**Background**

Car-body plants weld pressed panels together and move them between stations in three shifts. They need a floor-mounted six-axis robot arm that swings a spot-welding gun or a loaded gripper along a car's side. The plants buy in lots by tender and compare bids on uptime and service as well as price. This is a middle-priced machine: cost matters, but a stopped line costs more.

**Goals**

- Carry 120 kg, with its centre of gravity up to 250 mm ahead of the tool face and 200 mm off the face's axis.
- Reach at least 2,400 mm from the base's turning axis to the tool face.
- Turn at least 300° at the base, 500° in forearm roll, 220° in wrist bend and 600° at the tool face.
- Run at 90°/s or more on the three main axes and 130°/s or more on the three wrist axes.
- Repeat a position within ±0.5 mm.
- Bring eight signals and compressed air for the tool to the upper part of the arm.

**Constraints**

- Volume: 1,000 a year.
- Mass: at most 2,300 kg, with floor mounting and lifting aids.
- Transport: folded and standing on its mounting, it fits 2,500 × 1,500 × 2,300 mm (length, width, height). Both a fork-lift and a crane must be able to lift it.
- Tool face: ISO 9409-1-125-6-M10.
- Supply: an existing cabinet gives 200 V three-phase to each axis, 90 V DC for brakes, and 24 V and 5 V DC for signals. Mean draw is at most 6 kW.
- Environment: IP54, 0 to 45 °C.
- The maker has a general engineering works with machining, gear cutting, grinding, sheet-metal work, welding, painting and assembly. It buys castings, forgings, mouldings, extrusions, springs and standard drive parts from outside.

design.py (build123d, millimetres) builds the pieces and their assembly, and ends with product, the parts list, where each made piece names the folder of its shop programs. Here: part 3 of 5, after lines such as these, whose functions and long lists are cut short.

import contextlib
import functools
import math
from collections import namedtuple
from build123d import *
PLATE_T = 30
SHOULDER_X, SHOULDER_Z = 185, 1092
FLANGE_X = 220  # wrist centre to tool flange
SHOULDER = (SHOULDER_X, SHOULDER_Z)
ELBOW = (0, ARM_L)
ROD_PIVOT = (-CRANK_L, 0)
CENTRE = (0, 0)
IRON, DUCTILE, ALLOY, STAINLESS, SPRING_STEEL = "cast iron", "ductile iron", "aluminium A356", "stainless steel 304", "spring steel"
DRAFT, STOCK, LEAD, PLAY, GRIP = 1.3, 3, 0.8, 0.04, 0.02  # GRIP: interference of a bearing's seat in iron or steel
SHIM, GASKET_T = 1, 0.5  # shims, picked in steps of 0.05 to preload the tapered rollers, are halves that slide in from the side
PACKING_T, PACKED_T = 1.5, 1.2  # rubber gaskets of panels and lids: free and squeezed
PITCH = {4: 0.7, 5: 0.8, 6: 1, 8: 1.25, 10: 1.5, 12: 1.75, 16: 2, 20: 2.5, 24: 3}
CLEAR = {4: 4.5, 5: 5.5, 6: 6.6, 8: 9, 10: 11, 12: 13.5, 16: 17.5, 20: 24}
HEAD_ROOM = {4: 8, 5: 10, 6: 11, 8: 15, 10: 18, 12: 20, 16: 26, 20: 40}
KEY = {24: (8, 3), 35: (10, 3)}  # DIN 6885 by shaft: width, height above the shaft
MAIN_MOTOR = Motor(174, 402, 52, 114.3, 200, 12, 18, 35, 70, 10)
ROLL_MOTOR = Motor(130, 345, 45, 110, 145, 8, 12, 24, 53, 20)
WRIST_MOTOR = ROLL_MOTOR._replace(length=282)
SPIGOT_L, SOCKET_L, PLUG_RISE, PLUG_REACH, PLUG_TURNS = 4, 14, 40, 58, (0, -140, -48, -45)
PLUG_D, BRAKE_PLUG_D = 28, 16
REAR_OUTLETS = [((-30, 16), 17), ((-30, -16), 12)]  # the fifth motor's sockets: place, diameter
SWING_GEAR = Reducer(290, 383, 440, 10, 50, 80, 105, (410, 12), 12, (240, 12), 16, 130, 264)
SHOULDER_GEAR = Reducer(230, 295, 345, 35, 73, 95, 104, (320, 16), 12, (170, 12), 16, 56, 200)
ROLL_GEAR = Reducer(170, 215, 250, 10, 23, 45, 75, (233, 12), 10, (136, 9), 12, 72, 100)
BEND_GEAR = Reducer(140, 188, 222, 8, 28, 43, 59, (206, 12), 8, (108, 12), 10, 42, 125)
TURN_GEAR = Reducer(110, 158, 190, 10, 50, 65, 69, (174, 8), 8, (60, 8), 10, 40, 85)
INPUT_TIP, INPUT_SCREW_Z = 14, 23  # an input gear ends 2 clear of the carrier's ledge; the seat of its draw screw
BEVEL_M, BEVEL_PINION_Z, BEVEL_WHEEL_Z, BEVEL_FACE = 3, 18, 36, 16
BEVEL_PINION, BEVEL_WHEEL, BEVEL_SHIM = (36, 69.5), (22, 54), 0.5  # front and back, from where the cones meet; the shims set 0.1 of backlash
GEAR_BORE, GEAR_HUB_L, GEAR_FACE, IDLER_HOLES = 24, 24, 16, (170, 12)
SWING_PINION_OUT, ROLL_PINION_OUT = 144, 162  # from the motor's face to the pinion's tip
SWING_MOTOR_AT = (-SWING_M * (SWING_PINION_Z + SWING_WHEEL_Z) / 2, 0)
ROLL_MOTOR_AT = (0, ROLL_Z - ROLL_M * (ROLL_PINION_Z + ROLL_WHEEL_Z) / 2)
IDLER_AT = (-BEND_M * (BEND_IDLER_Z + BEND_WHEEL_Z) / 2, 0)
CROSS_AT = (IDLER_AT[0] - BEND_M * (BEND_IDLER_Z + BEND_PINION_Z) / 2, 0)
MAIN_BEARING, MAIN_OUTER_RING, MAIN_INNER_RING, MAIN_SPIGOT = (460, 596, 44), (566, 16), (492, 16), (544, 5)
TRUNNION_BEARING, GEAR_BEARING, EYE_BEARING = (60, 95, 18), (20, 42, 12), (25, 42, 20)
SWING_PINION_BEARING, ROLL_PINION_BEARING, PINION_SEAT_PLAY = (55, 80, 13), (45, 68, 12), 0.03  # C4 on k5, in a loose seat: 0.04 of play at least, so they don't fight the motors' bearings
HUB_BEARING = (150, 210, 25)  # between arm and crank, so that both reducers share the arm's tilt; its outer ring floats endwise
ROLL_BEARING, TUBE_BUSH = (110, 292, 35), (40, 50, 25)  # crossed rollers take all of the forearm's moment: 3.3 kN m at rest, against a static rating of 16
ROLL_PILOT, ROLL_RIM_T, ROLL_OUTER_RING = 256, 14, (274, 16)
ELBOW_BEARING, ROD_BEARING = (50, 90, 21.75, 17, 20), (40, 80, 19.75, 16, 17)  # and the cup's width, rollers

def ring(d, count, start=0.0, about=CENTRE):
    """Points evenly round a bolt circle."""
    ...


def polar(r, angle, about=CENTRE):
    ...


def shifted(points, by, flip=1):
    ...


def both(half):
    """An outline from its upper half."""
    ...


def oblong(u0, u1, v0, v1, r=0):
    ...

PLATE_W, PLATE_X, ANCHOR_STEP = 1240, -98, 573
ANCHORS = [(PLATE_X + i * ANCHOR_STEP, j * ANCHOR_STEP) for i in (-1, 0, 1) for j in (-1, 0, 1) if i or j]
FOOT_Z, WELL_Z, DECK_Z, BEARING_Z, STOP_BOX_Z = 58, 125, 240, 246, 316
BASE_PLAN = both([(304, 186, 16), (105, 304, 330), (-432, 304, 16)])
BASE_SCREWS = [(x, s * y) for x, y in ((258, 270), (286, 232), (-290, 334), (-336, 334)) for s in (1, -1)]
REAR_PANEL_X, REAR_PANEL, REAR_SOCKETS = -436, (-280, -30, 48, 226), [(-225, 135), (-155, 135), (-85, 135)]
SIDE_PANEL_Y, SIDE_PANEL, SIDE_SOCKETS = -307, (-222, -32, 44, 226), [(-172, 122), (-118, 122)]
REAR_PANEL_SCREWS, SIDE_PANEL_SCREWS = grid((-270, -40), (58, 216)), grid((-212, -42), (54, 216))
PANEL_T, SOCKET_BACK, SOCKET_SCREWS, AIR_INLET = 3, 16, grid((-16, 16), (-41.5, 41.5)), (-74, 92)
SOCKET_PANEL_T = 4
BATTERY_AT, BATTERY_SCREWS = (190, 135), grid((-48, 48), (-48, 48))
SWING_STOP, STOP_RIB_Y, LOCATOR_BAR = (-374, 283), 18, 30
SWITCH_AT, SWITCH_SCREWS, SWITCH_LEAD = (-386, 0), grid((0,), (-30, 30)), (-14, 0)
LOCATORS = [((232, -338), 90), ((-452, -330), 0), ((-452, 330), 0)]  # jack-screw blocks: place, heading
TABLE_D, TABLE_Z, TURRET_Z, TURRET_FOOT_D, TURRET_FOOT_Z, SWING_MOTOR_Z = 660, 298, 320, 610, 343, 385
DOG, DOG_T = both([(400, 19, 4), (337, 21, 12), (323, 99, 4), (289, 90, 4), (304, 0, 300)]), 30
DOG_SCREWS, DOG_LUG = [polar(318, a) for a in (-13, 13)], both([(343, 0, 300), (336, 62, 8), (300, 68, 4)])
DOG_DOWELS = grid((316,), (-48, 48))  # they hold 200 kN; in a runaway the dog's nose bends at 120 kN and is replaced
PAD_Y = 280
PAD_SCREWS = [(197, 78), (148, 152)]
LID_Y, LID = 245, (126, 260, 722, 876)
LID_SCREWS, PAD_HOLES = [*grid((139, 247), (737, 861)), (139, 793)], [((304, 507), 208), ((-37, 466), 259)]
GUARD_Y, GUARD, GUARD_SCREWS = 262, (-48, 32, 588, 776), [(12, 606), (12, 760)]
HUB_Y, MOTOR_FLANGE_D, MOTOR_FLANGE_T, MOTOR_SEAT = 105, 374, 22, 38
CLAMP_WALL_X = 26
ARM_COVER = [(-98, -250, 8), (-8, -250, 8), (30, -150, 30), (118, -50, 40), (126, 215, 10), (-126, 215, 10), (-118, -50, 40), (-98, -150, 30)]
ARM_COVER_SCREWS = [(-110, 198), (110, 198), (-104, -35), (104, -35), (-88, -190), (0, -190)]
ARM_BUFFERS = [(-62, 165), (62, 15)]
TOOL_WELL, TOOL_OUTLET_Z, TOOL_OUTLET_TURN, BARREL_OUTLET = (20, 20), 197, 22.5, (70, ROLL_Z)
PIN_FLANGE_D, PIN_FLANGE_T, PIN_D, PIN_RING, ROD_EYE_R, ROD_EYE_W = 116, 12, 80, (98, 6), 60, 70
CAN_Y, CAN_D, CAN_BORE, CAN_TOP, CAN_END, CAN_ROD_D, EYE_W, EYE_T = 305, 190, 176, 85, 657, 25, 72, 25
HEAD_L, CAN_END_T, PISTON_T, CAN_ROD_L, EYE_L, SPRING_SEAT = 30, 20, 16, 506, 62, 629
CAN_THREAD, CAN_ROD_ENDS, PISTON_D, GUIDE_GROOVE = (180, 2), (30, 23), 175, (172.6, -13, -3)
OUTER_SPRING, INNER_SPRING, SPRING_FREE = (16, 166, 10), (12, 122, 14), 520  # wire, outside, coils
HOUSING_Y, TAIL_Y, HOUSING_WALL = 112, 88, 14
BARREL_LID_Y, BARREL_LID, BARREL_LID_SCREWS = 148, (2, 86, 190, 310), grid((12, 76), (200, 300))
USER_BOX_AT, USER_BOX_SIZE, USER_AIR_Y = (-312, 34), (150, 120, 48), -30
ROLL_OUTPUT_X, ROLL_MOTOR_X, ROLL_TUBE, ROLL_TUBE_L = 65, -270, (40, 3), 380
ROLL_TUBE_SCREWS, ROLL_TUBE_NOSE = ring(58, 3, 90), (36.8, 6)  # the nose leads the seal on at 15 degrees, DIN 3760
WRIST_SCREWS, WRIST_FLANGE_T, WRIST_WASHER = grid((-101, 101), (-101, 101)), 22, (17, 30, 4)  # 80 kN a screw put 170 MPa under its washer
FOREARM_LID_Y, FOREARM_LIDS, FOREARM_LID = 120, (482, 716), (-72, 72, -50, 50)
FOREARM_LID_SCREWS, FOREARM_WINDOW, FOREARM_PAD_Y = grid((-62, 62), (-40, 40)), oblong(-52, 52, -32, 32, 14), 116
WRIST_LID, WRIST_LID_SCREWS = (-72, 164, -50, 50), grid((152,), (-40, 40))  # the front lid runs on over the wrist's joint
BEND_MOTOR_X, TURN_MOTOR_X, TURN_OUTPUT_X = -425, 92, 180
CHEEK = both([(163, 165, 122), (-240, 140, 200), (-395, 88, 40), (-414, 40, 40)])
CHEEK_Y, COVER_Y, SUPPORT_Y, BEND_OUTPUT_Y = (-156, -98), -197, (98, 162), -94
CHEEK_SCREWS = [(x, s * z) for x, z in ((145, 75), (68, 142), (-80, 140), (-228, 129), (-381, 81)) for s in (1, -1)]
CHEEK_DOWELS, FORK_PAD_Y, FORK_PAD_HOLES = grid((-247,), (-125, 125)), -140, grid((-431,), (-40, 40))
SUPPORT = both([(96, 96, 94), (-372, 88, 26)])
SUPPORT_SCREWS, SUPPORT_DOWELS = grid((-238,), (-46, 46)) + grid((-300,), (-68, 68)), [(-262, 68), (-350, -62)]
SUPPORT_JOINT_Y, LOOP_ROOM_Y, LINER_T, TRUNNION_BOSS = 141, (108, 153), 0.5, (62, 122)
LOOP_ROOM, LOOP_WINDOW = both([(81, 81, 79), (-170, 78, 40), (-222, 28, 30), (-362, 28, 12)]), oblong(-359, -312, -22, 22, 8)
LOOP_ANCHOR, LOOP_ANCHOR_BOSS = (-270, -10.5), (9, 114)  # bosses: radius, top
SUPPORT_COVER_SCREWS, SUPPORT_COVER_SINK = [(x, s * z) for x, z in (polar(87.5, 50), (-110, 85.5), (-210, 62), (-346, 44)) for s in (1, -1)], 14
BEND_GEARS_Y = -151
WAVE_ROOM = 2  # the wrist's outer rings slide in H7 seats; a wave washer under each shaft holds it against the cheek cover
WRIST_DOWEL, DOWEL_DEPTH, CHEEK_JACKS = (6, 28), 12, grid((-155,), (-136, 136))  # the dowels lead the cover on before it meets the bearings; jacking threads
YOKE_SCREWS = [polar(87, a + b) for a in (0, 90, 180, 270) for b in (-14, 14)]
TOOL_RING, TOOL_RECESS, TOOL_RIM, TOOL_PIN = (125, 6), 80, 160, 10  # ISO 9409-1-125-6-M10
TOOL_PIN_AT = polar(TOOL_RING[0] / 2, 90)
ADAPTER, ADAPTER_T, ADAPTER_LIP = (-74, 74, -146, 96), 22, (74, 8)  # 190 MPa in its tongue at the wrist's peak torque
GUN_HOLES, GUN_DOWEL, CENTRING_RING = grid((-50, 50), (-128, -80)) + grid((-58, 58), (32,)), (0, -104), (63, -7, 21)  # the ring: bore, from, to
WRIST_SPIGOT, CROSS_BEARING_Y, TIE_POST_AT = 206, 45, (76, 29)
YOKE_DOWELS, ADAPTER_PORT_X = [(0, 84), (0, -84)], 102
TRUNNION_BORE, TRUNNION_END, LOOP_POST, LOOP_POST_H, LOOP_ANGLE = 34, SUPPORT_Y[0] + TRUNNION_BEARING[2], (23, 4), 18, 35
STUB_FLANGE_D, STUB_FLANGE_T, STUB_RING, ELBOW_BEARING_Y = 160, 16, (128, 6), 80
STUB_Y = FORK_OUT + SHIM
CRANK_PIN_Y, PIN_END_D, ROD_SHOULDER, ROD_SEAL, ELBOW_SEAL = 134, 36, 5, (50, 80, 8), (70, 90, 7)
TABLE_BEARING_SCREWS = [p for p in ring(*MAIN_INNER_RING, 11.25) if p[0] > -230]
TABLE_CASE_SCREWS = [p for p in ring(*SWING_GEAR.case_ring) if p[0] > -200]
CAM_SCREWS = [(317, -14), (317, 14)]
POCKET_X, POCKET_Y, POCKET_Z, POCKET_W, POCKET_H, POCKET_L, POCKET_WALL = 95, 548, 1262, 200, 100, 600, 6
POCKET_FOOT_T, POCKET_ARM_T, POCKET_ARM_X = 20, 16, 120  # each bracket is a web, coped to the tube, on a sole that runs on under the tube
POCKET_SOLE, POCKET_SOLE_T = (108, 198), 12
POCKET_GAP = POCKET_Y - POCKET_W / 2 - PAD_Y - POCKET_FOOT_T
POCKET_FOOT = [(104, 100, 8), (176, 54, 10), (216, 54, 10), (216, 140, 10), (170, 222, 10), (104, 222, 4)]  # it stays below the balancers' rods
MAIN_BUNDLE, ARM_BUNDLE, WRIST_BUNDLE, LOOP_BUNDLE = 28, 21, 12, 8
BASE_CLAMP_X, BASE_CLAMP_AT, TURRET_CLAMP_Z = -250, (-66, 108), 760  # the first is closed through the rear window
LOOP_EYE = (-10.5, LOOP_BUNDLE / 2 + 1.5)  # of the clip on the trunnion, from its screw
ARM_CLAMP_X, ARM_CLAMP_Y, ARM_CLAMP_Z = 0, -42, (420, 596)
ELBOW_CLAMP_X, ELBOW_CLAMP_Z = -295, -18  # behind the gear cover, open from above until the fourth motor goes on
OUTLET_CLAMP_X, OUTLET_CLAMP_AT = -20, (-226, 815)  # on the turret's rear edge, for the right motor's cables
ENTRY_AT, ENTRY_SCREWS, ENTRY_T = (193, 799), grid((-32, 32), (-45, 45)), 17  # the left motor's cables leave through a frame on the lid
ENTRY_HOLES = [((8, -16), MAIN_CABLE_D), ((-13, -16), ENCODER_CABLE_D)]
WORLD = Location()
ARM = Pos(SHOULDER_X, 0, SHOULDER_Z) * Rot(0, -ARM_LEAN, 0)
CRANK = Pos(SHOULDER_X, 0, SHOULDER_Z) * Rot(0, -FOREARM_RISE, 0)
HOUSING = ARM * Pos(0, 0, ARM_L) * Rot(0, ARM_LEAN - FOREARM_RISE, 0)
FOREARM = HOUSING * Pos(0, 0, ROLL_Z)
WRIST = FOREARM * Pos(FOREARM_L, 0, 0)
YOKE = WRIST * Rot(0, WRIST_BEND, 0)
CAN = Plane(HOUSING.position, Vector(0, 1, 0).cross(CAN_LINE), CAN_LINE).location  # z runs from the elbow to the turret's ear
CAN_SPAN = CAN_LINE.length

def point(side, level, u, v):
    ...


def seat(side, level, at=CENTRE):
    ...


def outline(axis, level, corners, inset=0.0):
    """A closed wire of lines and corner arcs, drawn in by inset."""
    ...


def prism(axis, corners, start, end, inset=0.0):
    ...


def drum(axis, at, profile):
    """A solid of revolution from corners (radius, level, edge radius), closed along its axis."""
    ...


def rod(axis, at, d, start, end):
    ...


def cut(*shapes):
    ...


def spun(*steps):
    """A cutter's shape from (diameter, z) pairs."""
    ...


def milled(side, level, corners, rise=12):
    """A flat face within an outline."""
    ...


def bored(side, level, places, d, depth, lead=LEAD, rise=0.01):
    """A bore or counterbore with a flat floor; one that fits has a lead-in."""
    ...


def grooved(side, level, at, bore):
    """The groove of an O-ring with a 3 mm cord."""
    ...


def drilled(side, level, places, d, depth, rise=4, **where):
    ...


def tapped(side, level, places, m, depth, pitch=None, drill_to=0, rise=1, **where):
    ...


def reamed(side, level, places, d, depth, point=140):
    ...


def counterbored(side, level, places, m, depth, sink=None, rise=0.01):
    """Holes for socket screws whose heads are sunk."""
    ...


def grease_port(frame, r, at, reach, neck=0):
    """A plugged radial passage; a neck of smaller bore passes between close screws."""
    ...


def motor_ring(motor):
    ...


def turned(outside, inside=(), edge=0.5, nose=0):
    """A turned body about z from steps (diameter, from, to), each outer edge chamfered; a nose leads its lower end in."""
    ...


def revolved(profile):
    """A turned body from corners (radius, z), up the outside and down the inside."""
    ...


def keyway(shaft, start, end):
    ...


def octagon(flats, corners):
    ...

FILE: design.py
def make_piston():
    with BuildPart() as piston:
        turned([(PISTON_D, -PISTON_T, GUIDE_GROOVE[1]), GUIDE_GROOVE, (PISTON_D, GUIDE_GROOVE[2], 0), (96, 0, 10)], [(16.2, -PISTON_T, 10)])
        drilled("+Z", 10, ring(64, 4), 12, PISTON_T + 11)  # the air passes from side to side
    return piston.part


def make_can_rod():
    with BuildPart() as bar:  # M16 at both ends; z = 0 at the piston's shoulder
        turned([(16, -PISTON_T - CAN_ROD_ENDS[0], -5), (13, -5, 0), (CAN_ROD_D - PLAY, 0, CAN_ROD_L), (13, CAN_ROD_L, CAN_ROD_L + 5), (16, CAN_ROD_L + 5, CAN_ROD_L + CAN_ROD_ENDS[1])], edge=1)
    return bar.part


def spring_length():
    return SPRING_SEAT - (CAN_SPAN - EYE_L - CAN_ROD_L - 10)


def coil(wire, outside, _):
    with BuildPart() as spring:
        Cylinder(outside / 2, spring_length(), align=(Align.CENTER, Align.CENTER, Align.MIN))
        Hole(outside / 2 - wire)
    return spring.part


def make_outer_spring():
    return coil(*OUTER_SPRING)


def make_inner_spring():
    return coil(*INNER_SPRING)


def make_wrist_adapter():
    start, end = TURN_MOTOR_X, TURN_OUTPUT_X - TURN_GEAR.back
    with BuildPart() as adapter:  # carries the sixth motor and its reducer
        turned([(TURN_GEAR.rim, start, end)], [(WRIST_MOTOR.spigot, start, end - 5), (TURN_GEAR.body, end - 5, end)])
        grooved("-Z", start, CENTRE, motor_ring(WRIST_MOTOR))
        tapped("-Z", start, ring(WRIST_MOTOR.circle, 4, 45), 8, 12, drill_to=14)
        reamed("-Z", start, YOKE_DOWELS, 6, end - start + 2)
        for side, s in (("-X", -1), ("+X", 1)):  # grease inlet and vent
            tapped(side, s * TURN_GEAR.rim / 2, [(0, ADAPTER_PORT_X)], 10, 12, pitch=1, drill_to=43)
        drilled("-Z", start, YOKE_SCREWS, CLEAR[8], end - start + 1)
    return adapter.part


def make_tool_flange():
    out, floor = TURN_OUTPUT_X, FLANGE_X - 8
    with BuildPart() as flange:
        turned([(176, out - 34, out + 10), (TOOL_RIM, out + 10, FLANGE_X)], [(162, out - 34, out - 6), (TURN_GEAR.output, out - 6, out), (0, out, floor), (TOOL_RECESS, floor, FLANGE_X)], edge=1)
        counterbored("+Z", floor, ring(*TURN_GEAR.hub_ring), 10, floor - out)
        tapped("+Z", FLANGE_X, ring(*TOOL_RING), 10, 22, drill_to=FLANGE_X - out + 7)
        reamed("+Z", FLANGE_X, [TOOL_PIN_AT], TOOL_PIN, 12)
        bored("-Z", out, [CENTRE], *TOOL_WELL, lead=0)
        grease_port(Rot(0, 0, TOOL_OUTLET_TURN), TOOL_RIM / 2, (0, TOOL_OUTLET_Z), TOOL_RIM / 2 - 8, neck=36)
    return flange.part


def make_centring_ring():
    with BuildPart() as spigot:  # pressed into the gun adapter, it enters the 80 H7 recess of ISO 9409-1 and takes the gun's pilot
        turned([(TOOL_RECESS - 0.02, *CENTRING_RING[1:])], [CENTRING_RING])
    return spigot.part


# Milled pieces
def balancer_eye(length, nose, corner):
    add(prism("Z", both([(length, EYE_W / 2, 0), (-nose, EYE_W / 2, corner)]), -EYE_T / 2, EYE_T / 2))
    bored("+Z", EYE_T / 2, [CENTRE], EYE_BEARING[1] - GRIP, EYE_T / 2 + 8)
    bored("+Z", -8, [CENTRE], 37, EYE_T / 2 - 7, lead=0)


def make_can_lug():
    with BuildPart() as lug:
        balancer_eye(CAN_TOP, 31, 8)
    return lug.part


def make_rod_eye():
    with BuildPart() as eye:
        balancer_eye(EYE_L, 38, 30)
        tapped("+X", EYE_L, [CENTRE], 16, 26)
    return eye.part


def make_swing_dog():
    with BuildPart() as dog:
        add(prism("Z", DOG, TABLE_Z - DOG_T, TABLE_Z))
        tapped("+Z", TABLE_Z, DOG_SCREWS, 12, 22)
        reamed("+Z", TABLE_Z, DOG_DOWELS, 16, DOG_T + 2)
    return dog.part


def make_gun_adapter():
    with BuildPart() as adapter:  # takes a spot-welding gun
        add(prism("Z", oblong(*ADAPTER, 6), 0, ADAPTER_T + ADAPTER_LIP[1]))
        milled("+Z", ADAPTER_T, oblong(-90, 90, -170, ADAPTER_LIP[0]), rise=ADAPTER_LIP[1])
        bored("+Z", ADAPTER_T, [CENTRE], TOOL_RECESS - 0.08, ADAPTER_T + 1)
        counterbored("+Z", ADAPTER_T, ring(*TOOL_RING), 10, ADAPTER_T)
        reamed("+Z", ADAPTER_T, [TOOL_PIN_AT, GUN_DOWEL], TOOL_PIN, ADAPTER_T + 1)
        tapped("+Z", ADAPTER_T, GUN_HOLES, 12, ADAPTER_T + 4)
    return adapter.part


def make_locating_block():
    with BuildPart() as block:
        Box(LOCATOR_BAR, 100, LOCATOR_BAR)
        tapped("-X", -LOCATOR_BAR / 2, [CENTRE], 12, LOCATOR_BAR + 4)
    return block.part


# Plate, sheet and tube
def plate(corners, thickness, *holes, windows=()):
    with BuildPart() as sheet:
        add(prism("Z", corners, 0, thickness))
        for d, places in holes:
            with Locations(*places):
                Hole(d / 2)
        for window in windows:
            cut(prism("Z", window, 0, thickness))
    return sheet.part


def make_floor_plate():
    with BuildPart() as floor:
        add(plate(shifted(oblong(-PLATE_W / 2, PLATE_W / 2, -PLATE_W / 2, PLATE_W / 2, 6), (PLATE_X, 0)), PLATE_T))
        drilled("+Z", PLATE_T, ANCHORS, 24, PLATE_T + 1)
        tapped("+Z", PLATE_T, BASE_SCREWS, 20, PLATE_T + 5)
    return floor.part


def socket_panel(size, screws, sockets, *more):
    with BuildPart() as panel:
        add(plate(oblong(*size, 6), SOCKET_PANEL_T, (CLEAR[6], screws), *more, windows=[shifted(oblong(-18, 18, -33, 33, 3), at) for at in sockets]))
        tapped("+Z", SOCKET_PANEL_T, [p for at in sockets for p in shifted(SOCKET_SCREWS, at)], 4, SOCKET_PANEL_T + 2)
    return panel.part


def make_rear_panel():
    return socket_panel(REAR_PANEL, REAR_PANEL_SCREWS, REAR_SOCKETS)


def make_side_panel():
    return socket_panel(SIDE_PANEL, SIDE_PANEL_SCREWS, SIDE_SOCKETS, (16.5, [AIR_INLET]))


def make_turret_lid():
    return plate(oblong(*LID, 8), PANEL_T, (CLEAR[8], LID_SCREWS))


def make_entry_lid():
    with BuildPart() as lid:  # the plugs pass its window
        add(plate(oblong(*LID, 8), PANEL_T, (CLEAR[8], LID_SCREWS), windows=[shifted(oblong(-36, 36, -38, 38, 6), ENTRY_AT)]))
        tapped("+Z", PANEL_T, shifted(ENTRY_SCREWS, ENTRY_AT), 4, PANEL_T + 2)
    return lid.part


def make_cable_guard():
    return plate(oblong(*GUARD, 4), PANEL_T, (CLEAR[8], GUARD_SCREWS))


def make_switch_cam():
    return plate(both([(356, 14, 4), (344, 26, 4), (308, 26, 3)]), 6, (CLEAR[6], CAM_SCREWS))


def make_arm_cover():
    return plate(ARM_COVER, PANEL_T, (CLEAR[6], ARM_COVER_SCREWS), (CLEAR[10], ARM_BUFFERS))


def make_barrel_lid():
    return plate(oblong(*BARREL_LID, 6), PANEL_T, (CLEAR[6], BARREL_LID_SCREWS))


def make_forearm_lid():
    return plate(oblong(*FOREARM_LID, 6), PANEL_T, (CLEAR[6], FOREARM_LID_SCREWS))


def make_wrist_lid():
    return plate(oblong(*WRIST_LID, 6), PANEL_T, (CLEAR[6], FOREARM_LID_SCREWS + WRIST_LID_SCREWS))


def packing(size, screws):
    u0, u1, v0, v1 = size
    return plate(oblong(*size, 6), PACKING_T, (CLEAR[6], screws), windows=[oblong(u0 + 19, u1 - 19, v0 + 18, v1 - 18, 12)])


def make_rear_gasket():
    return packing(REAR_PANEL, REAR_PANEL_SCREWS)


def make_side_gasket():
    return packing(SIDE_PANEL, SIDE_PANEL_SCREWS)


def make_lid_gasket():
    return packing(FOREARM_LID, FOREARM_LID_SCREWS)


def make_barrel_gasket():
    return packing(BARREL_LID, BARREL_LID_SCREWS)


def make_pocket_foot():
    with BuildPart() as foot:
        add(plate(POCKET_FOOT, POCKET_FOOT_T))
        drilled("+Z", POCKET_FOOT_T, PAD_SCREWS, CLEAR[16], POCKET_FOOT_T + 1)
    return foot.part


def flat_ring(outside, bore, thickness, hole, places):
    with BuildPart() as disc:
        Cylinder(outside / 2, thickness, align=(Align.CENTER, Align.CENTER, Align.MIN))
        Hole(bore / 2)
        with Locations(*places):
            Hole(hole / 2)
    return disc.part


def make_roll_tube_flange():
    return flat_ring(69, ROLL_TUBE[0] + 0.2, PANEL_T, CLEAR[5], ROLL_TUBE_SCREWS)


def half_shim(*sizes):
    with BuildPart() as shim:
        add(flat_ring(*sizes))
        split(bisect_by=Plane.YZ.offset(0.5))
    return shim.part


def make_stub_shim():
    return half_shim(STUB_FLANGE_D - 2, 71, SHIM, CLEAR[10], ring(*STUB_RING))


def make_pin_shim():
    return half_shim(PIN_FLANGE_D - 2, PIN_D + 1, SHIM, CLEAR[8], ring(*PIN_RING))


def make_cheek_gasket():
    with BuildPart() as gasket:
        add(plate(CHEEK, GASKET_T, (CLEAR[6], CHEEK_SCREWS + CHEEK_DOWELS + CHEEK_JACKS)))
        cut(prism("Z", CHEEK, 0, GASKET_T, inset=19))
    return gasket.part


def make_support_gasket():
    with BuildPart() as gasket:
        add(plate(SUPPORT, GASKET_T, (CLEAR[4], SUPPORT_COVER_SCREWS), (HEAD_ROOM[10], SUPPORT_SCREWS), windows=[LOOP_ROOM]))
        add(prism("Z", SUPPORT, 0, GASKET_T, inset=1), mode=Mode.INTERSECT)
    return gasket.part


def make_roll_tube():
    outer, inner, (tip, nose) = ROLL_TUBE[0] / 2 - PLAY, ROLL_TUBE[0] / 2 - ROLL_TUBE[1], ROLL_TUBE_NOSE
    with BuildPart() as tube:  # guards the cables through axis 4
        revolved([(outer - 0.3, 0), (outer, 0.3), (outer, ROLL_TUBE_L - nose), (tip / 2, ROLL_TUBE_L), (inner, ROLL_TUBE_L), (inner, 0)])
    return tube.part


def make_pocket_tube():
    with BuildPart() as tube:
        with BuildSketch(Plane.YZ):
            RectangleRounded(POCKET_W, POCKET_H, 2 * POCKET_WALL)
            RectangleRounded(POCKET_W - 2 * POCKET_WALL, POCKET_H - 2 * POCKET_WALL, POCKET_WALL, mode=Mode.SUBTRACT)
        extrude(amount=POCKET_L / 2, both=True)
    return tube.part


def make_pocket_arm():
    with BuildPart() as arm:
        add(plate(oblong(0, POCKET_GAP + 4, -POCKET_H / 2, POCKET_H / 2), POCKET_ARM_T))
        cut(prism("Z", oblong(POCKET_GAP, POCKET_GAP + POCKET_W, -POCKET_H / 2, POCKET_H / 2, 2 * POCKET_WALL), 0, POCKET_ARM_T))
    return arm.part


def make_pocket_sole():
    return plate(oblong(0, POCKET_GAP + POCKET_W, 0, POCKET_SOLE[1] - POCKET_SOLE[0]), POCKET_SOLE_T)


# Bought units, simplified inside. Each gives its shape and its entry in the list of pieces.
def thread(male, d, at, start, end, pitch=None, axis="Z"):
    return {"male": male, "d": d, "pitch": pitch or PITCH[d], "from": list(point(axis, start, *at)), "to": list(point(axis, end, *at))}


def bought(shape, name, finish, grams, material="steel", threads=()):
    return shape, {"bought": name, "finish": finish, "grams": grams, "material": material, **({"threads": list(threads)} if threads else {})}


def sleeve(*corners):
    """A ring about z from corners (diameter, z)."""
    return Solid.revolve(Face(Wire.make_polygon([(d / 2, 0, z) for d, z in corners])), 360, Axis.Z)


def bush(bore, outside, start, end):
    return sleeve((bore, start), (outside, start), (outside, end), (bore, end))


def hexagon(flats, start, end):
    return prism("Z", [(*polar(flats / math.sqrt(3), 60 * k), 0) for k in range(6)], start, end)


@functools.cache
def cap_screw(m, length):
    head, key = {4: (7, 3), 5: (8.5, 4), 6: (10, 5), 8: (13, 6), 10: (16, 8), 12: (18, 10), 16: (24, 14), 20: (30, 17)}[m]
    with BuildPart() as screw:
        add(spun((m - 1, -length), (m, 0.5 - length), (m, 0), (head, 0), (head, 0.9 * m), (head - 0.2 * m, m)))
        cut(hexagon(key, 0.45 * m, m))
    return screw.part, {"bought": f"ISO4762 M{m}x{length}", "finish": "blackened steel"}


def nut(m, standard="ISO4032"):
    flats, high = {12: (18, 6), 16: (24, 14.8), 20: (30, 18)}[m]
    return hexagon(flats, 0, high) - rod("Z", CENTRE, m, 0, high), {"bought": f"{standard} M{m}", "finish": "blackened steel"}


def dowel(d, length, standard="ISO2338", grip=0):
    return spun((d - 1, 0), (d + grip, 1), (d + grip, length - 1), (d - 1, length)), {"bought": f"{standard} {d}x{length}"}


def motor_sockets(motor):
    """Heights of the power, the encoder and the brake socket on a motor's -y side."""
    return motor.length - motor.cap - 28, motor.length - motor.cap / 2, 70


def servo(motor, rating, kilos, outlet="sockets"):
    """Case, encoder cap and rotor. z = 0 is the mounting face, and the shaft points to -z."""
    name, half, back = f"AC servo motor {rating}, with absolute encoder and keyed shaft", motor.frame / 2, motor.length - motor.cap
    air_gap, (width, high) = round(0.58 * motor.frame), KEY[motor.shaft]
    sockets = list(zip((PLUG_D, PLUG_D, BRAKE_PLUG_D), motor_sockets(motor)))[:{"sockets": 2, "brake socket": 3}.get(outlet, 0)]
    threads = [thread(True, d, (0, z), -half - 4, -half - SOCKET_L, 1.5, "Y") for d, z in sockets]
    with BuildPart() as case:
        add(prism("Z", octagon(motor.frame, motor.circle + 2.4 * motor.screw), 0, motor.flange))
        add(rod("Z", CENTRE, motor.frame - 1, motor.flange, back) if outlet == "duct" else prism("Z", octagon(motor.frame, motor.circle - 1.9 * motor.screw), motor.flange, back))
        add(rod("Z", CENTRE, motor.spigot - PLAY, -SPIGOT_L, 0))
        for d, z in sockets[::2]:
            add(rod("Y", (0, z), d, -half - SOCKET_L, -half))
        cut(*[rod("Z", at, CLEAR[motor.screw], 0, motor.flange) for at in ring(motor.circle, 4, 45)])
        cut(spun((motor.shaft + 7.1, -SPIGOT_L), (motor.shaft + 7.1, 39.9), (air_gap + 1.5, 39.9), (air_gap + 1.5, back - 79.9), (25.1, back - 79.9), (25.1, back - 8)))
    with BuildPart() as cap:
        add(rod("Z", CENTRE, motor.frame, back, motor.length) if outlet == "duct" else prism("Z", octagon(motor.frame - 2, motor.frame), back, motor.length))
        fillet(cap.edges().group_by(Axis.Z)[-1], 3)
        cut(rod("Z", CENTRE, motor.frame - 14, back, motor.length - 4))
        add(rod("Z", CENTRE, 76, back, motor.length - 4))  # the encoder under it
        for at in ring(motor.frame - 20, 4, 22.5) if outlet != "rear" else ():  # the cap's sunk screws
            add(rod("Z", at, 16, back, motor.length - 3))
            cut(Pos(at) * (bush(7, 11, motor.length - 9, motor.length) + rod("Z", CENTRE, 11, motor.length - 5, motor.length)))
        for d, z in sockets[1:2]:
            add(rod("Y", (0, z), d, -half - SOCKET_L, -half + 2))
        if outlet == "rear":
            add([rod("Z", at, d, motor.length, motor.length + SOCKET_L) for at, d in REAR_OUTLETS])
        if outlet == "duct":
            add(prism("X", [(-half + 7, motor.length - 4, 0), (-half - 24, motor.length - 16, 8), (-half - 24, back - 54, 4), (-half, back - 54, 0), (-half, back, 0), (-half + 7, back, 0)], -26, 26))
    with BuildPart() as rotor:
        add(spun((motor.shaft - 1, -motor.reach), (motor.shaft - 0.02, 0.5 - motor.reach), (motor.shaft - 0.02, -motor.shoulder), (motor.shaft + 7, -motor.shoulder), (motor.shaft + 7, 40),
                 (air_gap, 40), (air_gap, back - 80), (25, back - 80), (25, back - 10)))
        add(prism("Z", oblong(0, motor.shaft / 2 + high, -width / 2, width / 2), -0.8 * motor.reach, -motor.shoulder - 2))
        cut(rod("Z", CENTRE, 8, -motor.reach, 26 - motor.reach))
    return (bought(case.part, name, "black paint", round(740 * kilos), threads=threads[::2]),
            bought(cap.part, name, "black plastic" if outlet == "duct" else "#c8203c plastic", round(30 * kilos), "PA6-GF30", threads[1:2]),
            bought(rotor.part, name, "ground steel", round(230 * kilos), threads=[thread(False, 8, CENTRE, -motor.reach, 26 - motor.reach)]))


def reducer(gear, rating, kilos, drive, case_holes, tapped_case=False, tapped_hub=False, drive_threads=(), finish="blackened steel"):
    """Pin-ring case, carrier and input gear of a two-stage cycloidal reducer."""
    name, top, hub_holes = f"cycloidal reducer {rating}", gear.length - 5, ring(*gear.hub_ring)
    belly, through = (gear.output + gear.body) / 2, gear.hollow > 60
    waist = lambda gap: [(gear.output + gap, gear.nose + 10 - gap), (belly + gap, gear.nose + 10 - gap), (belly + gap, top - 10 + gap), (gear.output + gap, top - 10 + gap)]
    with BuildPart() as case:
        add(sleeve((gear.output + 0.1, gear.length), *waist(0.1)[::-1], (gear.output + 0.1, gear.nose), (gear.body - PLAY, gear.nose), (gear.body - PLAY, gear.seat), (gear.rim, gear.seat),
                   (gear.rim, gear.back), (gear.body - PLAY, gear.back), (gear.body - PLAY, gear.length)))
        if through:  # the back plate bears the input gear
            add(bush(gear.hollow - 9.9, gear.output + 1, top + 0.1, gear.length).cut(*[rod("Z", at, HEAD_ROOM[gear.hub_screw], top, gear.length) for at in hub_holes]))
        cut(*[rod("Z", at, gear.case_screw if tapped_case else CLEAR[gear.case_screw], gear.seat, gear.back) for at in case_holes])
    with BuildPart() as carrier:
        add(spun((gear.output - PLAY, 0), *waist(-PLAY), (gear.output - PLAY, top)))
        cut(rod("Z", CENTRE, gear.hollow, 0 if through else 12, top), rod("Z", CENTRE, gear.hollow - 8, 0, top))  # the grease reaches the output face
        cut(bush(gear.o_ring - 1, gear.o_ring + 7, 0, 2.3))
        if tapped_hub:
            cut(*[rod("Z", at, gear.hub_screw, 0, 2.4 * gear.hub_screw) for at in hub_holes])
        else:
            cut(*[Pos(at) * spun((CLEAR[gear.hub_screw], 0), (CLEAR[gear.hub_screw], hub_grip(gear)), (HEAD_ROOM[gear.hub_screw], hub_grip(gear)), (HEAD_ROOM[gear.hub_screw], top)) for at in hub_holes])
    return (bought(case.part, name, finish, round(360 * kilos), threads=[thread(False, gear.case_screw, at, gear.back, gear.seat) for at in case_holes if tapped_case]),
            bought(carrier.part, name, "ground steel", round(600 * kilos), threads=[thread(False, gear.hub_screw, at, 0, 2.4 * gear.hub_screw) for at in hub_holes if tapped_hub]),
            bought(drive, name, "ground steel", round(40 * kilos), threads=drive_threads))


def hub_grip(gear):
    """How much of the carrier its through screws clamp."""
    return gear.length - 6 - gear.hub_screw


def keyed_input(gear, motor, motor_z):
    """An input gear for the shaft of a motor whose face lies at motor_z: its key sits tight, P9 on h9, and a screw draws it against the shaft's shoulder."""
    end, floor, (width, high) = motor_z - motor.shoulder, motor_z - motor.reach - 2, KEY[motor.shaft]
    bore = spun((HEAD_ROOM[8], INPUT_TIP), (HEAD_ROOM[8], INPUT_SCREW_Z), (CLEAR[8], INPUT_SCREW_Z), (CLEAR[8], floor), (motor.shaft, floor), (motor.shaft, end))
    return rod("Z", CENTRE, gear.hollow - 1, INPUT_TIP, end) - bore - prism("Z", oblong(0, motor.shaft / 2 + high + 0.3, -width / 2, width / 2), floor, end)


def hollow_input(gear, bore, flange, face, pilot, holes):
    """A hollow input gear with a flange and pilot for the maker's wheel."""
    top, neck = gear.length - 5, gear.length + 0.1
    shape = sleeve((bore, 15), (gear.hollow - 0.2, 15), (gear.hollow - 0.2, top), (gear.hollow - 10, top), (gear.hollow - 10, neck), (flange, neck), (flange, face),
                   (pilot - PLAY, face), (pilot - PLAY, face + 8), (bore, face + 8))
    return dict(drive=shape.cut(*[rod("Z", at, 8, neck, face) for at in holes]), drive_threads=[thread(False, 8, at, face, neck) for at in holes])


def rings(name, inner, outer, threads=()):
    return tuple(bought(shape, name, "ground steel", round(shape.volume * 0.0064), "bearing steel 100Cr6", t) for shape, t in ((inner, threads), (outer, ())))


def ball_bearing(name, size):  # balls, cage and seals go with the outer ring
    bore, outside, wide = size
    split, shield = bore + 0.33 * (outside - bore), bore + 0.72 * (outside - bore)
    groove = lambda gap: [(split + gap, 0.3 * wide), (split + gap - 0.12 * (outside - bore), 0.5 * wide), (split + gap, 0.7 * wide)]
    return rings(f"{name}, {bore} x {outside} x {wide}", sleeve((bore, 0), (split, 0), *groove(0), (split, wide), (bore, wide)),
                 sleeve((split + 0.1, 0.4), (shield, 0.4), (shield, 0), (outside, 0), (outside, wide), (shield, wide), (shield, wide - 0.4), (split + 0.1, wide - 0.4), *groove(0.1)[::-1]))


def taper_bearing(number, size):
    """The cup's back is z = 0, the cone's the far face; rollers and cage go with the cone."""
    bore, outside, wide, cup, count = size
    race = Pos(outside / 2 - 7.5, 0, 0) * Rot(0, 14, 0)
    roller = race * Pos(-0.04, 0, 3) * Rot(0, -2, 0) * Pos(-4.5, 0, 0) * Solid.make_cone(4.5, 4.5 + 12 * math.tan(math.radians(2)), 12)
    cone = sleeve((bore, 1.75), (bore + 11, 1.75), (bore + 11, 4), (bore + 9.6, 4), (bore + 14, 16.4), (bore + 20, 16.4), (bore + 20, wide), (bore, wide))
    cage = sleeve((bore + 19, 2), (bore + 21, 2), (bore + 26.6, 15), (bore + 24.6, 15))
    return rings(f"tapered roller bearing {number} with steel cage", cone.fuse(cage, *[Rot(0, 0, 360 * k / count) * roller for k in range(count)]),
                 sleeve((outside - 15, 0), (outside, 0), (outside, cup), (outside - 15 + 2 * cup * math.tan(math.radians(14)), cup)))

def eye_bearing():
    bore, outside, wide = EYE_BEARING
    ball = lambda d: Solid.make_sphere(d / 2)
    return rings("maintenance-free spherical plain bearing GE25UK-2RS, 25 x 42 x 20", ball(35.5) & bush(bore, outside, -wide / 2, wide / 2), bush(bore, outside, -8, 8) - ball(35.6))


def main_bearing():
    bore, outside, wide = MAIN_BEARING
    race = lambda gap: [(528 + gap, 0), (528 + gap, 12), (540 + gap, wide / 2), (528 + gap, wide - 12), (528 + gap, wide)]
    inner = sleeve((bore, wide), (bore, 0), *race(0)).cut(*[rod("Z", at, 12, wide - 28, wide) for at in TABLE_BEARING_SCREWS])
    spigot = [(MAIN_SPIGOT[0] - PLAY, 0), (MAIN_SPIGOT[0] - PLAY, -MAIN_SPIGOT[1]), (528.1, -MAIN_SPIGOT[1])]
    outer = sleeve((outside, wide - 1), (outside, 0), *spigot, *race(0.1)[1:-1], (528.1, wide - 1)).cut(*[Pos(at) * spun((13.5, 0), (13.5, 30), (20, 30), (20, wide)) for at in ring(*MAIN_OUTER_RING)])
    name = "sealed crossed roller bearing with bolt holes and centring spigot, 460 x 596 x 44, static 900 kN"
    return (bought(inner, name, "blackened steel", 18000, threads=[thread(False, 12, at, wide, wide - 28) for at in TABLE_BEARING_SCREWS]), bought(outer, name, "black paint", 18000))


def roll_bearing():
    """z = 0 is the face toward the forearm."""
    bore, outside, wide = ROLL_BEARING
    race = lambda gap: [(204 + gap, 0), (204 + gap, 9), (216 + gap, wide / 2), (204 + gap, wide - 9), (204 + gap, wide)]
    inner = sleeve((bore, wide), (bore, 0), *race(0)).cut(*[rod("Z", at, CLEAR[12], 0, wide) for at in ring(*ROLL_GEAR.hub_ring)])
    outer = sleeve((ROLL_PILOT - PLAY, wide), (ROLL_PILOT - PLAY, ROLL_RIM_T), (outside, ROLL_RIM_T), (outside, 0), *race(0.1))
    outer = outer.cut(*[Pos(at) * spun((14, 0), (14, 8), (CLEAR[8], 8), (CLEAR[8], ROLL_RIM_T)) for at in ring(*ROLL_OUTER_RING)])
    return rings("sealed, preloaded crossed roller bearing with flange and bolt holes, 110 x 292 x 35, static 157 kN", inner, outer)


def hub_bearing():
    bore, outside, wide = HUB_BEARING
    race = lambda gap: [(176 + gap, 0), (176 + gap, 7), (186 + gap, wide / 2), (176 + gap, wide - 7), (176 + gap, wide)]
    return rings("crossed roller bearing CRBH15025 UU, sealed and greased, 150 x 210 x 25, static 138 kN", sleeve((bore, wide), (bore, 0), *race(0)), sleeve((outside, wide), (outside, 0), *race(0.1)))


def bevel_gear(teeth, mate, front, back):
    """One of a pair whose cones meet at the origin; its spiral teeth are drawn straight."""
    cone, outer = math.atan2(teeth, mate), Vector(teeth, 0, mate) * BEVEL_M / 2
    at = lambda scale, height, across=0: (outer + (height * math.cos(cone), across, -height * math.sin(cone))) * scale
    inner, pitch_r = 1 - BEVEL_FACE / outer.length, outer.X / math.cos(cone)
    half_gap = lambda h: math.pi * BEVEL_M / 4 + 0.05 + h * math.tan(math.radians(20)) + h * (math.pi * BEVEL_M / 4 + 1.7 * h) / pitch_r
    flank = [(k * BEVEL_M, half_gap(k * BEVEL_M), 0) for k in (-1.25, -0.6, 0, 0.6, 1.2)]
    gap = Solid.make_loft([Wire.make_polygon([at(scale, h, w) for h, w, _ in both(flank)]) for scale in (inner - 0.03, 1.03)], ruled=True)
    rim = [(2 * p.X, p.Z) for p in (at(inner, -1.4 * BEVEL_M), at(inner, BEVEL_M), at(1, BEVEL_M), at(1, -2.4 * BEVEL_M))]
    with BuildPart() as gear:
        add(sleeve((GEAR_BORE, front), (33, front), *rim, (38, rim[-1][1]), (38, back), (GEAR_BORE, back)))
        cut(*[Rot(0, 0, 360 * (k + 0.5) / teeth) * gap for k in range(teeth)])
        keyway(GEAR_BORE, front, back)
    return bought(gear.part, f"spiral bevel gear, hardened and ground, module {BEVEL_M}, {teeth} teeth, for 2:1, bore 24 with keyway", "ground steel", round(gear.part.volume * 0.00785))


def lip_seal(bore, outside, wide):
    shape = sleeve((bore + 3, 0), (outside, 0), (outside, wide), (outside - 4, wide), (outside - 4, 2), (bore + 6, 2), (bore + 5, wide - 1), (bore, wide - 1), (bore, wide - 3))
    return bought(shape, f"rotary shaft seal {bore} x {outside} x {wide}, type A, nbr", "black rubber", round(shape.volume * 0.003), "rubber NBR")


def o_ring(bore):
    return Solid.make_torus(bore / 2 + 1.5, 1.5), {"bought": f"ORING {bore}x3", "material": "rubber NBR", "finish": "black rubber"}


def buffer(d, high, m, stud):
    return bought(spun((m, -stud), (m, 0), (d, 0), (d, high - 2), (d - 4, high)), f"rubber buffer {d} x {high} with M{m} stud, polyurethane 92 Shore A", "black rubber", 2 * d, "rubber", [thread(True, m, CENTRE, 0, -stud)])


def port_plug():
    return bought(rod("Z", CENTRE, 10, -8, 0) - hexagon(5, -4, 0), "taper screw plug DIN906 M10x1, steel, hexagon socket 5", "zinc steel", 4, threads=[thread(True, 10, CENTRE, 0, -8, 1)])


def filler_plug(m, pitch, key):
    return bought(rod("Z", CENTRE, m, -10, 0) - hexagon(key, -5, 0), f"taper screw plug DIN906 M{m}x{pitch}, steel, hexagon socket {key}, with thread sealant", "zinc steel", 17, threads=[thread(True, m, CENTRE, 0, -10, pitch)])


def wave_washer():
    """Three waves, drawn 0.2 higher than they sit."""
    rise = lambda angle: (WAVE_ROOM - 0.2) * (1 + math.cos(math.radians(3 * angle))) / 2
    section = lambda angle: Rot(0, 0, angle) * outline("Y", 0, oblong(17.5, 20.7, rise(angle), rise(angle) + 0.4))
    first, *others = [Solid.make_loft([section(start + 10 * k) for k in range(13)], ruled=True) for start in (0, 120, 240)]
    shape, entry = bought(first.fuse(*others), "wave spring washer for a 42 mm bearing, 35 x 41.4 x 0.4, 3.2 high, 60 N at 2", "blackened steel", 1, SPRING_STEEL)
    return shape, {**entry, "flexible": True}


def glide_tape(shape):
    return bought(shape, f"self-adhesive polyamide glide tape {LINER_T}, cut to shape", "white plastic", round(shape.volume * 0.00114), "PA6")


def grease_nipple():
    shape = spun((10, -5.5), (10, 0), (6, 4), (4.5, 7), (6.5, 9), (4, 11)) + hexagon(11, 0, 4)
    return bought(shape, "cone-head lubricating nipple M10x1", "zinc steel", 7, threads=[thread(True, 10, CENTRE, 0, -5.5, 1)])


def button_nipple():
    shape = spun((16, -7), (16, 0), (10, 4), (10, 8), (16, 8), (16, 10), (12, 11)) + hexagon(17, 0, 4)
    return bought(shape, "button-head lubricating nipple DIN3404 M16x1.5", "zinc steel", 22, threads=[thread(True, 16, CENTRE, 0, -7, 1.5)])


def eye_bolt():
    shape = spun((20, -30), (20, 0), (40, 0), (40, 7), (25, 15)) + Solid.make_torus(28, 8, Plane.XZ.shift_origin((0, 0, 38)))
    return bought(shape, "eye bolt DIN580 M20, 1200 kg, steel C15E", "#5c5648 paint", 450, threads=[thread(True, 20, CENTRE, 0, -30)])


def skirt_seal():
    """Closes the slit between the base's wall and the floor plate"""
    shape = prism("Z", BASE_PLAN, 0, 4.5, inset=6) - prism("Z", BASE_PLAN, 0, 4.5, inset=18)
    return bought(shape, "self-adhesive closed-cell foam sealing strip 12 x 4.5, cut to length", "black rubber", 20, "foam")


def clamp_holes(bundle, at, angle):
    return [polar(s * (bundle / 2 + 9), angle, at) for s in (1, -1)]


def cable_clamp(bundle, bores=()):
    """A two-piece block clamp standing on z = 0; the cables run along y, as one bundle or each in a bore of its own."""
    bores = bores or [(0, bundle)]
    with BuildPart() as clamp:  # both halves and the insert as one
        add(prism("Z", oblong(-bundle / 2 - 17, bundle / 2 + 17, -14, 14, 4), 0, bundle + 12))
        cut(*[rod("Y", (x, bundle / 2 + 6), d, -14, 14) for x, d in bores], *[rod("Z", at, CLEAR[6], 0, bundle + 12) for at in clamp_holes(bundle, CENTRE, 0)])
    return bought(clamp.part, f"split cable clamp DIN 3015 with rubber insert, {' and '.join(str(d) for _, d in bores)} mm", "black plastic", 2 * bundle, "PP")


def cable_entry():
    with BuildPart() as entry:  # frame and slit inserts as one
        add(prism("Z", oblong(-45, 45, -52, 52, 6), 0, ENTRY_T))
        fillet(entry.edges().group_by(Axis.Z)[-1], 1.5)
        cut(*[rod("Z", at, d, 0, ENTRY_T) for at, d in ENTRY_HOLES], *[rod("Z", at, CLEAR[4], 0, ENTRY_T) for at in ENTRY_SCREWS])
    return bought(entry.part, "split cable entry frame with gasket and two rubber strain-relief grommets, 15 and 7 mm, IP54", "black plastic", 90, "PA6")


def tie_post():
    return bought(hexagon(10, 0, 100) + rod("Z", CENTRE, 6, -10, 0), "hexagon spacer pillar 10 x 100 with M6 stud", "zinc steel", 68, threads=[thread(True, 6, CENTRE, 0, -10)])


def loop_clip():
    """Its screw stands on the origin; the cables run along x."""
    with BuildPart() as clip:
        add([prism("Z", oblong(-5, 5, LOOP_EYE[0], 5, 1), 0, 2), rod("X", LOOP_EYE, LOOP_BUNDLE + 2.8, -5, 5)])
        cut(rod("X", LOOP_EYE, LOOP_BUNDLE, -5, 5), rod("Z", CENTRE, CLEAR[5], 0, 2))
    return bought(clip.part, f"rubber-lined P-clip DIN3016, {LOOP_BUNDLE} mm, for M5", "zinc steel", 4)


def cable_plug(bundle, bore, deep, cap=0):
    """A split plug that closes a bore round a bundle and lets it twist; a cap sheds water over the rim."""
    shape = sleeve((bundle, -deep), (bore, -deep), (bore, 0), *([(cap, 0), (cap, 3), (bundle, 8)] if cap else [(bundle, 0)]))
    return bought(shape, f"split cable grommet of closed-cell foam for a {bore} mm bore, {bundle} mm bundle", "black rubber", math.ceil(shape.volume * 0.0002), "foam")


def cable_bushing(outside, wall):
    bore = outside - 2 * wall
    ribs = [corner for z in (-10, -5) for corner in ((bore - 0.4, z), (bore + 0.6, z + 3), (bore - 0.4, z + 3))]
    shape = sleeve((bore - 3, -10), *ribs, (bore, 0), (outside - 1, 0), (outside - 1, 3), (bore + 1, 3), (bore - 3, 1))
    return bought(shape, f"ribbed push-in grommet for {bore} mm tube", "black rubber", round(bore / 10), "rubber NBR")


def angled_plug(size, d):
    """z = 0 is the socket's mouth; the cable leaves along +x."""
    with BuildPart() as plug:
        add(spun((38, -10), (38, 8), (31, 10), (31, PLUG_RISE)))
        add(Solid.make_sphere(17, Plane.XY.offset(PLUG_RISE)))
        add(drum("X", (0, PLUG_RISE), [(15, 0, 0), (15, 30, 0), (17, 30, 1), (17, 44, 1), (11, PLUG_REACH, 0)]))
        cut(rod("Z", CENTRE, PLUG_D, -10, 0))
    return bought(scale(plug.part, d / PLUG_D, about=(0, 0, 0)), f"angled circular plug {size} with coupling nut", "#30302c paint", round(d ** 3 / 160), "zinc", [thread(False, d, CENTRE, -10 * d / PLUG_D, 0, 1.5)])


def panel_socket(insert, contacts, d):
    with BuildPart() as socket:
        add(prism("Z", oblong(-21.5, 21.5, -46.5, 46.5, 4), 0, 4))
        add(prism("Z", oblong(-20, 20, -36, 36, 5), 4, 28))
        add(prism("Z", oblong(-17, 17, -32, 32, 3), -SOCKET_BACK, 0))
        add(prism("Z", oblong(-25, 25, -5, 5, 2), 12, 22))  # latch pins
        cut(prism("Z", oblong(-17, 17, -33, 33, 3), 18, 28), *[rod("Z", at, CLEAR[4], 0, 4) for at in SOCKET_SCREWS])
        cut(*[rod("Z", at, d, 10, 18) for at in contacts])
    return bought(socket.part, f"heavy-duty bulkhead socket with flange gasket, size 10B, {insert}", "zinc steel", 190, "aluminium A380")


def air_inlet():
    shape = hexagon(22, 0, 7) + spun((16, -16), (16, 0), (15, 7), (15, 18)) - rod("Z", CENTRE, 6, -16, 18)
    return bought(shape, "bulkhead push-in fitting for 8 mm hose, M16x1", "brass", 40, "brass", [thread(True, 16, CENTRE, 0, -16, 1)])


def air_inlet_nut():
    return bought(hexagon(19, 0, 4) - rod("Z", CENTRE, 16, 0, 4), "bulkhead nut M16x1", "brass", 4, "brass", [thread(False, 16, CENTRE, 0, 4, 1)])


def battery_box():
    with BuildPart() as box:
        add(prism("Z", oblong(-57, 57, -57, 57, 6), 0, PANEL_T))
        add(prism("Z", oblong(-38, 38, -38, 38, 8), -62, 12))
        cut(*[rod("Z", at, CLEAR[6], 0, PANEL_T) for at in BATTERY_SCREWS])
    return bought(box.part, "panel battery box with flange gasket, sealed lid and 0.5 A fuse, 4 alkaline D cells, 6 V encoder backup", "black plastic", 720, "ABS")


def overtravel_switch():
    """Its two sensing faces look along +x; the slots set their gap to the cam."""
    with BuildPart() as switch:
        add(prism("Z", oblong(-25, 25, -56, 56, 4), 0, 36))
        fillet(switch.edges().group_by(Axis.Z)[-1], 2)
        add([rod("X", (y, 8), 12, 25, 29.5) for y in (-44, 44)])
        cut(*[prism("Z", shifted(oblong(-r - 3, r + 3, -r, r, r - 0.1), at), start, 36) for at in SWITCH_SCREWS for r, start in ((CLEAR[6] / 2, 0), (HEAD_ROOM[6] / 2, 30))])
    return bought(switch.part, "inductive multiple position switch, two sensing faces, 4 mm, 24 V, normally closed, M8 socket underneath", "black paint", 320, "aluminium A380")


def terminal_box(size, holes, finish):
    wide, high, deep = size
    with BuildPart() as box:
        add(prism("Z", oblong(-wide / 2, wide / 2, -high / 2, high / 2, 8), 0, deep))
        fillet(box.edges().group_by(Axis.Z)[-1], 4)
        add([rod("X", (y, deep / 2), d, -wide / 2 - SOCKET_L, wide / 2 + SOCKET_L) for y, d in ((0, 23), (USER_AIR_Y, 15))])
        cut(*[Pos(at) * spun((CLEAR[8], 0), (CLEAR[8], 6), (15, 6), (15, deep)) for at in holes])
    return bought(box.part, f"die-cast terminal box {wide} x {high} x {deep} for the tool's signals and air, an M23 socket and a push-in fitting at each end", finish, 700, "aluminium A380")


# Placing
PIECES, BODIES, PLACES = {}, {}, {}


def put(name, body, piece, places):
    """Copies of a piece on one body, entered in the lists of the product."""
    shape, PIECES[name] = piece
    for place in places:
        copy = f"{name}-{len(copies(name)) + 1}"
        PLACES[copy] = place
        BODIES.setdefault(body, []).append(copy)
    return [place * shape for place in places]


def paired(name, body, piece, places):
    """One copy on the right and one on the left body of that name."""
    return put(name, f"right {body}", piece, places[:1]) + put(name, f"left {body}", piece, places[1:])


def copies(*names):
    return [copy for name in names for copy in PLACES if name in (copy, copy.rpartition("-")[0])]


@functools.cache
def made(maker, material, finish):
    return maker(), {"folder": maker.__name__[5:], "material": material, "finish": finish}


def on(frame, side, level, places=(CENTRE,), turn=0):
    """Places on a face, z out of it."""
    return [frame * seat(side, level, at).location * Rot(0, 0, turn) for at in places]


def either(frame, level, places=(CENTRE,), inward=False):
    """The same places on the right and on the left."""
    right, left = ("+Y", "-Y") if inward else ("-Y", "+Y")
    return on(frame, right, -level, places) + on(frame, left, level, places)


def within(frames, level, places=(CENTRE,), side="+Z", turn=0):
    return [place for frame in frames for place in on(frame, side, level, places, turn)]


def outlet_place(frame, r, y, angle):
    return on(frame * Rot(0, angle, 0), "+X", r - 0.5, [(y, 0)])


def motor_plugs(frame, motor, turn):
    return on(frame, "-Y", -motor.frame / 2 - SOCKET_L, [(0, z) for z in motor_sockets(motor)], turn)


def spot(frame, *local):
    return list((frame * Pos(*local)).position)


def way(frame, *local):
    return list((frame * Pos(*local)).position - frame.position)


if __name__ == "__main__":
    YELLOW, GREY, BLACK, BLACKENED, GROUND = "#e6cf0e paint", "#4b4f52 paint", "black paint", "blackened steel", "ground steel"

    # Motors are named by rated power, stall torque and top speed
    swing_motor = servo(MAIN_MOTOR, "200 V 4.5 kW 30 N m 3000 rpm, 90 V brake 35 N m on its own socket", 36, "brake socket")
    shoulder_motor = servo(MAIN_MOTOR, "200 V 4.5 kW 30 N m 3000 rpm, 90 V brake 35 N m", 36)
    roll_motor = servo(ROLL_MOTOR, "200 V 2 kW 12 N m 3000 rpm, 90 V brake 12 N m", 15)
    bend_motor = servo(WRIST_MOTOR, "200 V 1.4 kW 8 N m 3000 rpm, 90 V brake 8 N m, rear sockets", 12, "rear")
    turn_motor = servo(WRIST_MOTOR, "200 V 1.4 kW 8 N m 3000 rpm, 90 V brake 8 N m, IP67, side leads", 12, "duct")
    swing_gear = reducer(SWING_GEAR, "320C hollow component set, 35.6:1, 3136 N m", 68, case_holes=TABLE_CASE_SCREWS, tapped_case=True, tapped_hub=True, **hollow_input(SWING_GEAR, 106, 160, 118, 120, ring(142, 6)))
    shoulder_gear = reducer(SHOULDER_GEAR, "320E with main bearings and seal, 161:1, 3136 N m", 42, keyed_input(SHOULDER_GEAR, MAIN_MOTOR, SHOULDER_GEAR.back + MOTOR_SEAT), ring(*SHOULDER_GEAR.case_ring, 11.25), finish=YELLOW)
    roll_gear = reducer(ROLL_GEAR, "100C hollow component set, open at both ends, 36.75:1, 980 N m", 19, case_holes=ring(*ROLL_GEAR.case_ring, 15), **hollow_input(ROLL_GEAR, 44, 90, 93, 54, ring(72, 6)))
    bend_stub, bend_pilot = BEND_OUTPUT_Y - BEND_GEARS_Y, INPUT_TIP + GEAR_BEARING[2]
    bend_input = spun((20.01, INPUT_TIP), (20.01, bend_pilot), (26, bend_pilot), (26, bend_pilot + 2), (41, bend_pilot + 2), (41, bend_stub),
                      (23.98, bend_stub), (23.98, bend_stub + 23.5), (20.01, bend_stub + 23.5), (20.01, bend_stub + 36)) + prism("Z", oblong(0, 15, -3.98, 3.98), bend_stub + 2, bend_stub + 22)
    bend_unit = reducer(BEND_GEAR, "80E with main bearings and seal, 57:1, 784 N m", 12, bend_input, ring(*BEND_GEAR.case_ring, 15))
    turn_gear = reducer(TURN_GEAR, "40E with main bearings and seal, 81:1, 412 N m", 9, keyed_input(TURN_GEAR, WRIST_MOTOR, TURN_OUTPUT_X - TURN_MOTOR_X), YOKE_SCREWS, tapped_hub=True)
    main_rings, eye_rings = main_bearing(), eye_bearing()
    trunnion_rings, gear_rings = ball_bearing("ball bearing 6012-2RS C3", TRUNNION_BEARING), ball_bearing("ball bearing 6004 C3", GEAR_BEARING)
    swing_pinion_rings, roll_pinion_rings = ball_bearing("ball bearing 61911 C4", SWING_PINION_BEARING), ball_bearing("ball bearing 61909 C4", ROLL_PINION_BEARING)
    roll_rings, hub_rings, gear_spring = roll_bearing(), hub_bearing(), wave_washer()
    bevel_shim = bought(bush(25, 35, 0, BEVEL_SHIM) - prism("Z", oblong(0, 15.5, -4.2, 4.2), 0, BEVEL_SHIM), "arbor shim with keyway, 25 x 35 x 0.5, picked at assembly", GROUND, 2)
    tube_bush = bought(bush(TUBE_BUSH[0], TUBE_BUSH[1], 0, TUBE_BUSH[2]), "sintered bronze bush 40 x 50 x 25", "bronze", 120, "phosphor bronze")
    elbow_rings, rod_rings = taper_bearing(30210, ELBOW_BEARING), taper_bearing(30208, ROD_BEARING)
    eye_washer = bought(bush(10.5, 30, 0, 2.5), "large washer ISO7093 M10", "zinc steel", 12)
    wrist_washer = bought(bush(*WRIST_WASHER[:2], 0, WRIST_WASHER[2]), "hardened washer EN14399-6 M16, 17 x 30 x 4", BLACKENED, 15)
    outer_spring, inner_spring = made(make_outer_spring, SPRING_STEEL, BLACKENED), made(make_inner_spring, SPRING_STEEL, BLACKENED)
    guide_ring = bought(bush(GUIDE_GROOVE[0], GUIDE_GROOVE[0] + 3, GUIDE_GROOVE[1], GUIDE_GROOVE[1] + 9.7), "piston guide band 9.7 x 1.5, PTFE and bronze, cut to length", "#6b5030 plastic", 24, "PTFE")
    guide_ring[1]["flexible"] = True
    rod_bush = bought(bush(CAN_ROD_D + 0.02, 28.07, 0, 30), "wrapped bush 25 x 28 x 30, PTFE-lined", "bronze", 28, "phosphor bronze")

    # Seats of the drives: z runs from each output or mounting face toward the motor's back
    SWING, SWING_MOTOR = Pos(0, 0, WELL_Z), Pos(*SWING_MOTOR_AT, SWING_MOTOR_Z)
    SHOULDERS = [on(WORLD, "-Y", -HUB_Y, [SHOULDER])[0], on(WORLD, "+Y", HUB_Y, [SHOULDER], 180)[0]]
    FLANGES = within(SHOULDERS, SHOULDER_GEAR.back)
    MAIN_MOTORS = [SWING_MOTOR, *within(FLANGES, MOTOR_SEAT)]
    HUBS = on(ARM, "-Y", -HUB_Y) + on(CRANK, "+Y", HUB_Y)
    [ROLLER], [ROLL_DRIVE] = on(FOREARM, "-X", ROLL_OUTPUT_X), on(HOUSING, "-X", ROLL_MOTOR_X, [ROLL_MOTOR_AT], 90)
    [BENDER], [BEND_DRIVE] = on(WRIST, "-Y", BEND_OUTPUT_Y), on(WRIST, "-X", BEND_MOTOR_X)
    [TURNER], [TURN_DRIVE], [TOOL] = on(YOKE, "-X", TURN_OUTPUT_X), on(YOKE, "-X", TURN_MOTOR_X, turn=90), on(YOKE, "+X", 0)
    [CROSS], [IDLER] = on(WRIST, "-Y", 0, [CROSS_AT]), on(WRIST, "-Y", BEND_GEARS_Y, [IDLER_AT])
    [BEVEL] = on(WRIST, "-X", CROSS_AT[0], turn=180 / BEVEL_PINION_Z)
    [LOOP] = on(YOKE * Rot(0, -LOOP_ANGLE, 0), "+Y", TRUNNION_END + LOOP_POST_H, [LOOP_POST])
    [ANCHOR] = on(WRIST, "+Y", LOOP_ANCHOR_BOSS[1] + LOOP_POST_H, [LOOP_ANCHOR])
    LOOP_ENDS = (("yoke", LOOP), ("forearm", ANCHOR))
    [SWING_PINION], [ROLL_PINION] = on(SWING_MOTOR, "+Z", -SWING_PINION_OUT), on(ROLL_DRIVE, "+Z", -ROLL_PINION_OUT)
    REAR_FACE, SIDE_FACE = REAR_PANEL_X - PACKED_T - SOCKET_PANEL_T, SIDE_PANEL_Y - PACKED_T - SOCKET_PANEL_T
    LIDS = on(FOREARM, "+Y", FOREARM_LID_Y + PACKED_T, [(x, 0) for x in FOREARM_LIDS])
    CANS = [Pos(0, y, 0) * CAN for y in (-CAN_Y, CAN_Y)]
    PISTON_Z = CAN_SPAN - EYE_L - CAN_ROD_L - 10
    LUGS = [CANS[0] * Plane((0, 0, 0), (0, 0, 1), (0, -1, 0)).location, CANS[1] * Plane((0, 0, 0), (0, 0, 1), (0, 1, 0)).location]
    EYES = [lug * Pos(CAN_SPAN, 0, 0) * Rot(0, 0, 180) for lug in LUGS]
    STUBS, ROD_PINS = either(ARM, STUB_Y, [ELBOW]), on(CRANK, "+Y", CRANK_PIN_Y + SHIM, [ROD_PIVOT]) + on(HOUSING, "+Y", TAIL_Y + SHIM, [ROD_PIVOT])
    shim_halves = lambda flanges: [place for turn in (60, 240) for place in within(flanges, -SHIM, turn=turn)]
    GEAR_SEATS = (on(WRIST, "-Y", BEND_GEARS_Y - GEAR_HUB_L, [CENTRE, IDLER_AT, CROSS_AT]) + on(BENDER, "-Z", bend_pilot) + on(WRIST, "+Y", BEND_GEARS_Y, [IDLER_AT]) + on(WRIST, "+Y", CROSS_BEARING_Y, [CROSS_AT]))
    POCKET_ENDS = [Pos(SHOULDER_X, y, SHOULDER_Z) * Rot(0, 0, turn) * Rot(90, 0, 0) for y in (-1, 1) for turn in (0, 180)]
    pocket_places = lambda y: [Pos(0, (y - 1) * end.position.Y, 0) * end for end in POCKET_ENDS]
    POCKET_ROOTS = [(Vector(SHOULDER_X, s * (PAD_Y + POCKET_FOOT_T), POCKET_Z), s, flip) for s in (-1, 1) for flip in (1, -1)]
    WEBS = [Plane(root + (flip * POCKET_ARM_X - POCKET_ARM_T / 2, 0, 0), (0, s, 0), (1, 0, 0)).location for root, s, flip in POCKET_ROOTS]
    SOLES = [Plane(root + (flip * POCKET_SOLE[s == flip], 0, -POCKET_H / 2 - POCKET_SOLE_T), (0, s, 0), (0, 0, 1)).location for root, s, flip in POCKET_ROOTS]
    BLOCKS = [Pos(*at, PLATE_T + LOCATOR_BAR / 2) * Rot(0, 0, heading) for at, heading in LOCATORS]
    SOCKETS = on(WORLD, "-X", REAR_FACE, REAR_SOCKETS) + on(WORLD, "-Y", SIDE_FACE, SIDE_SOCKETS)
    MAIN_CLAMPS = on(WORLD, "-X", BASE_CLAMP_X, [BASE_CLAMP_AT], 90) + on(WORLD, "-X", CLAMP_WALL_X, [(0, TURRET_CLAMP_Z)])
    ARM_CLAMPS = on(ARM, "-X", ARM_CLAMP_X, [(ARM_CLAMP_Y, z) for z in ARM_CLAMP_Z]) + on(HOUSING, "+Z", ELBOW_CLAMP_Z, [(ELBOW_CLAMP_X, 0)], 90)
    [OUTLET], [ENTRY] = on(WORLD, "-X", OUTLET_CLAMP_X, [OUTLET_CLAMP_AT], 90), on(WORLD, "+Y", LID_Y + PANEL_T, [ENTRY_AT])
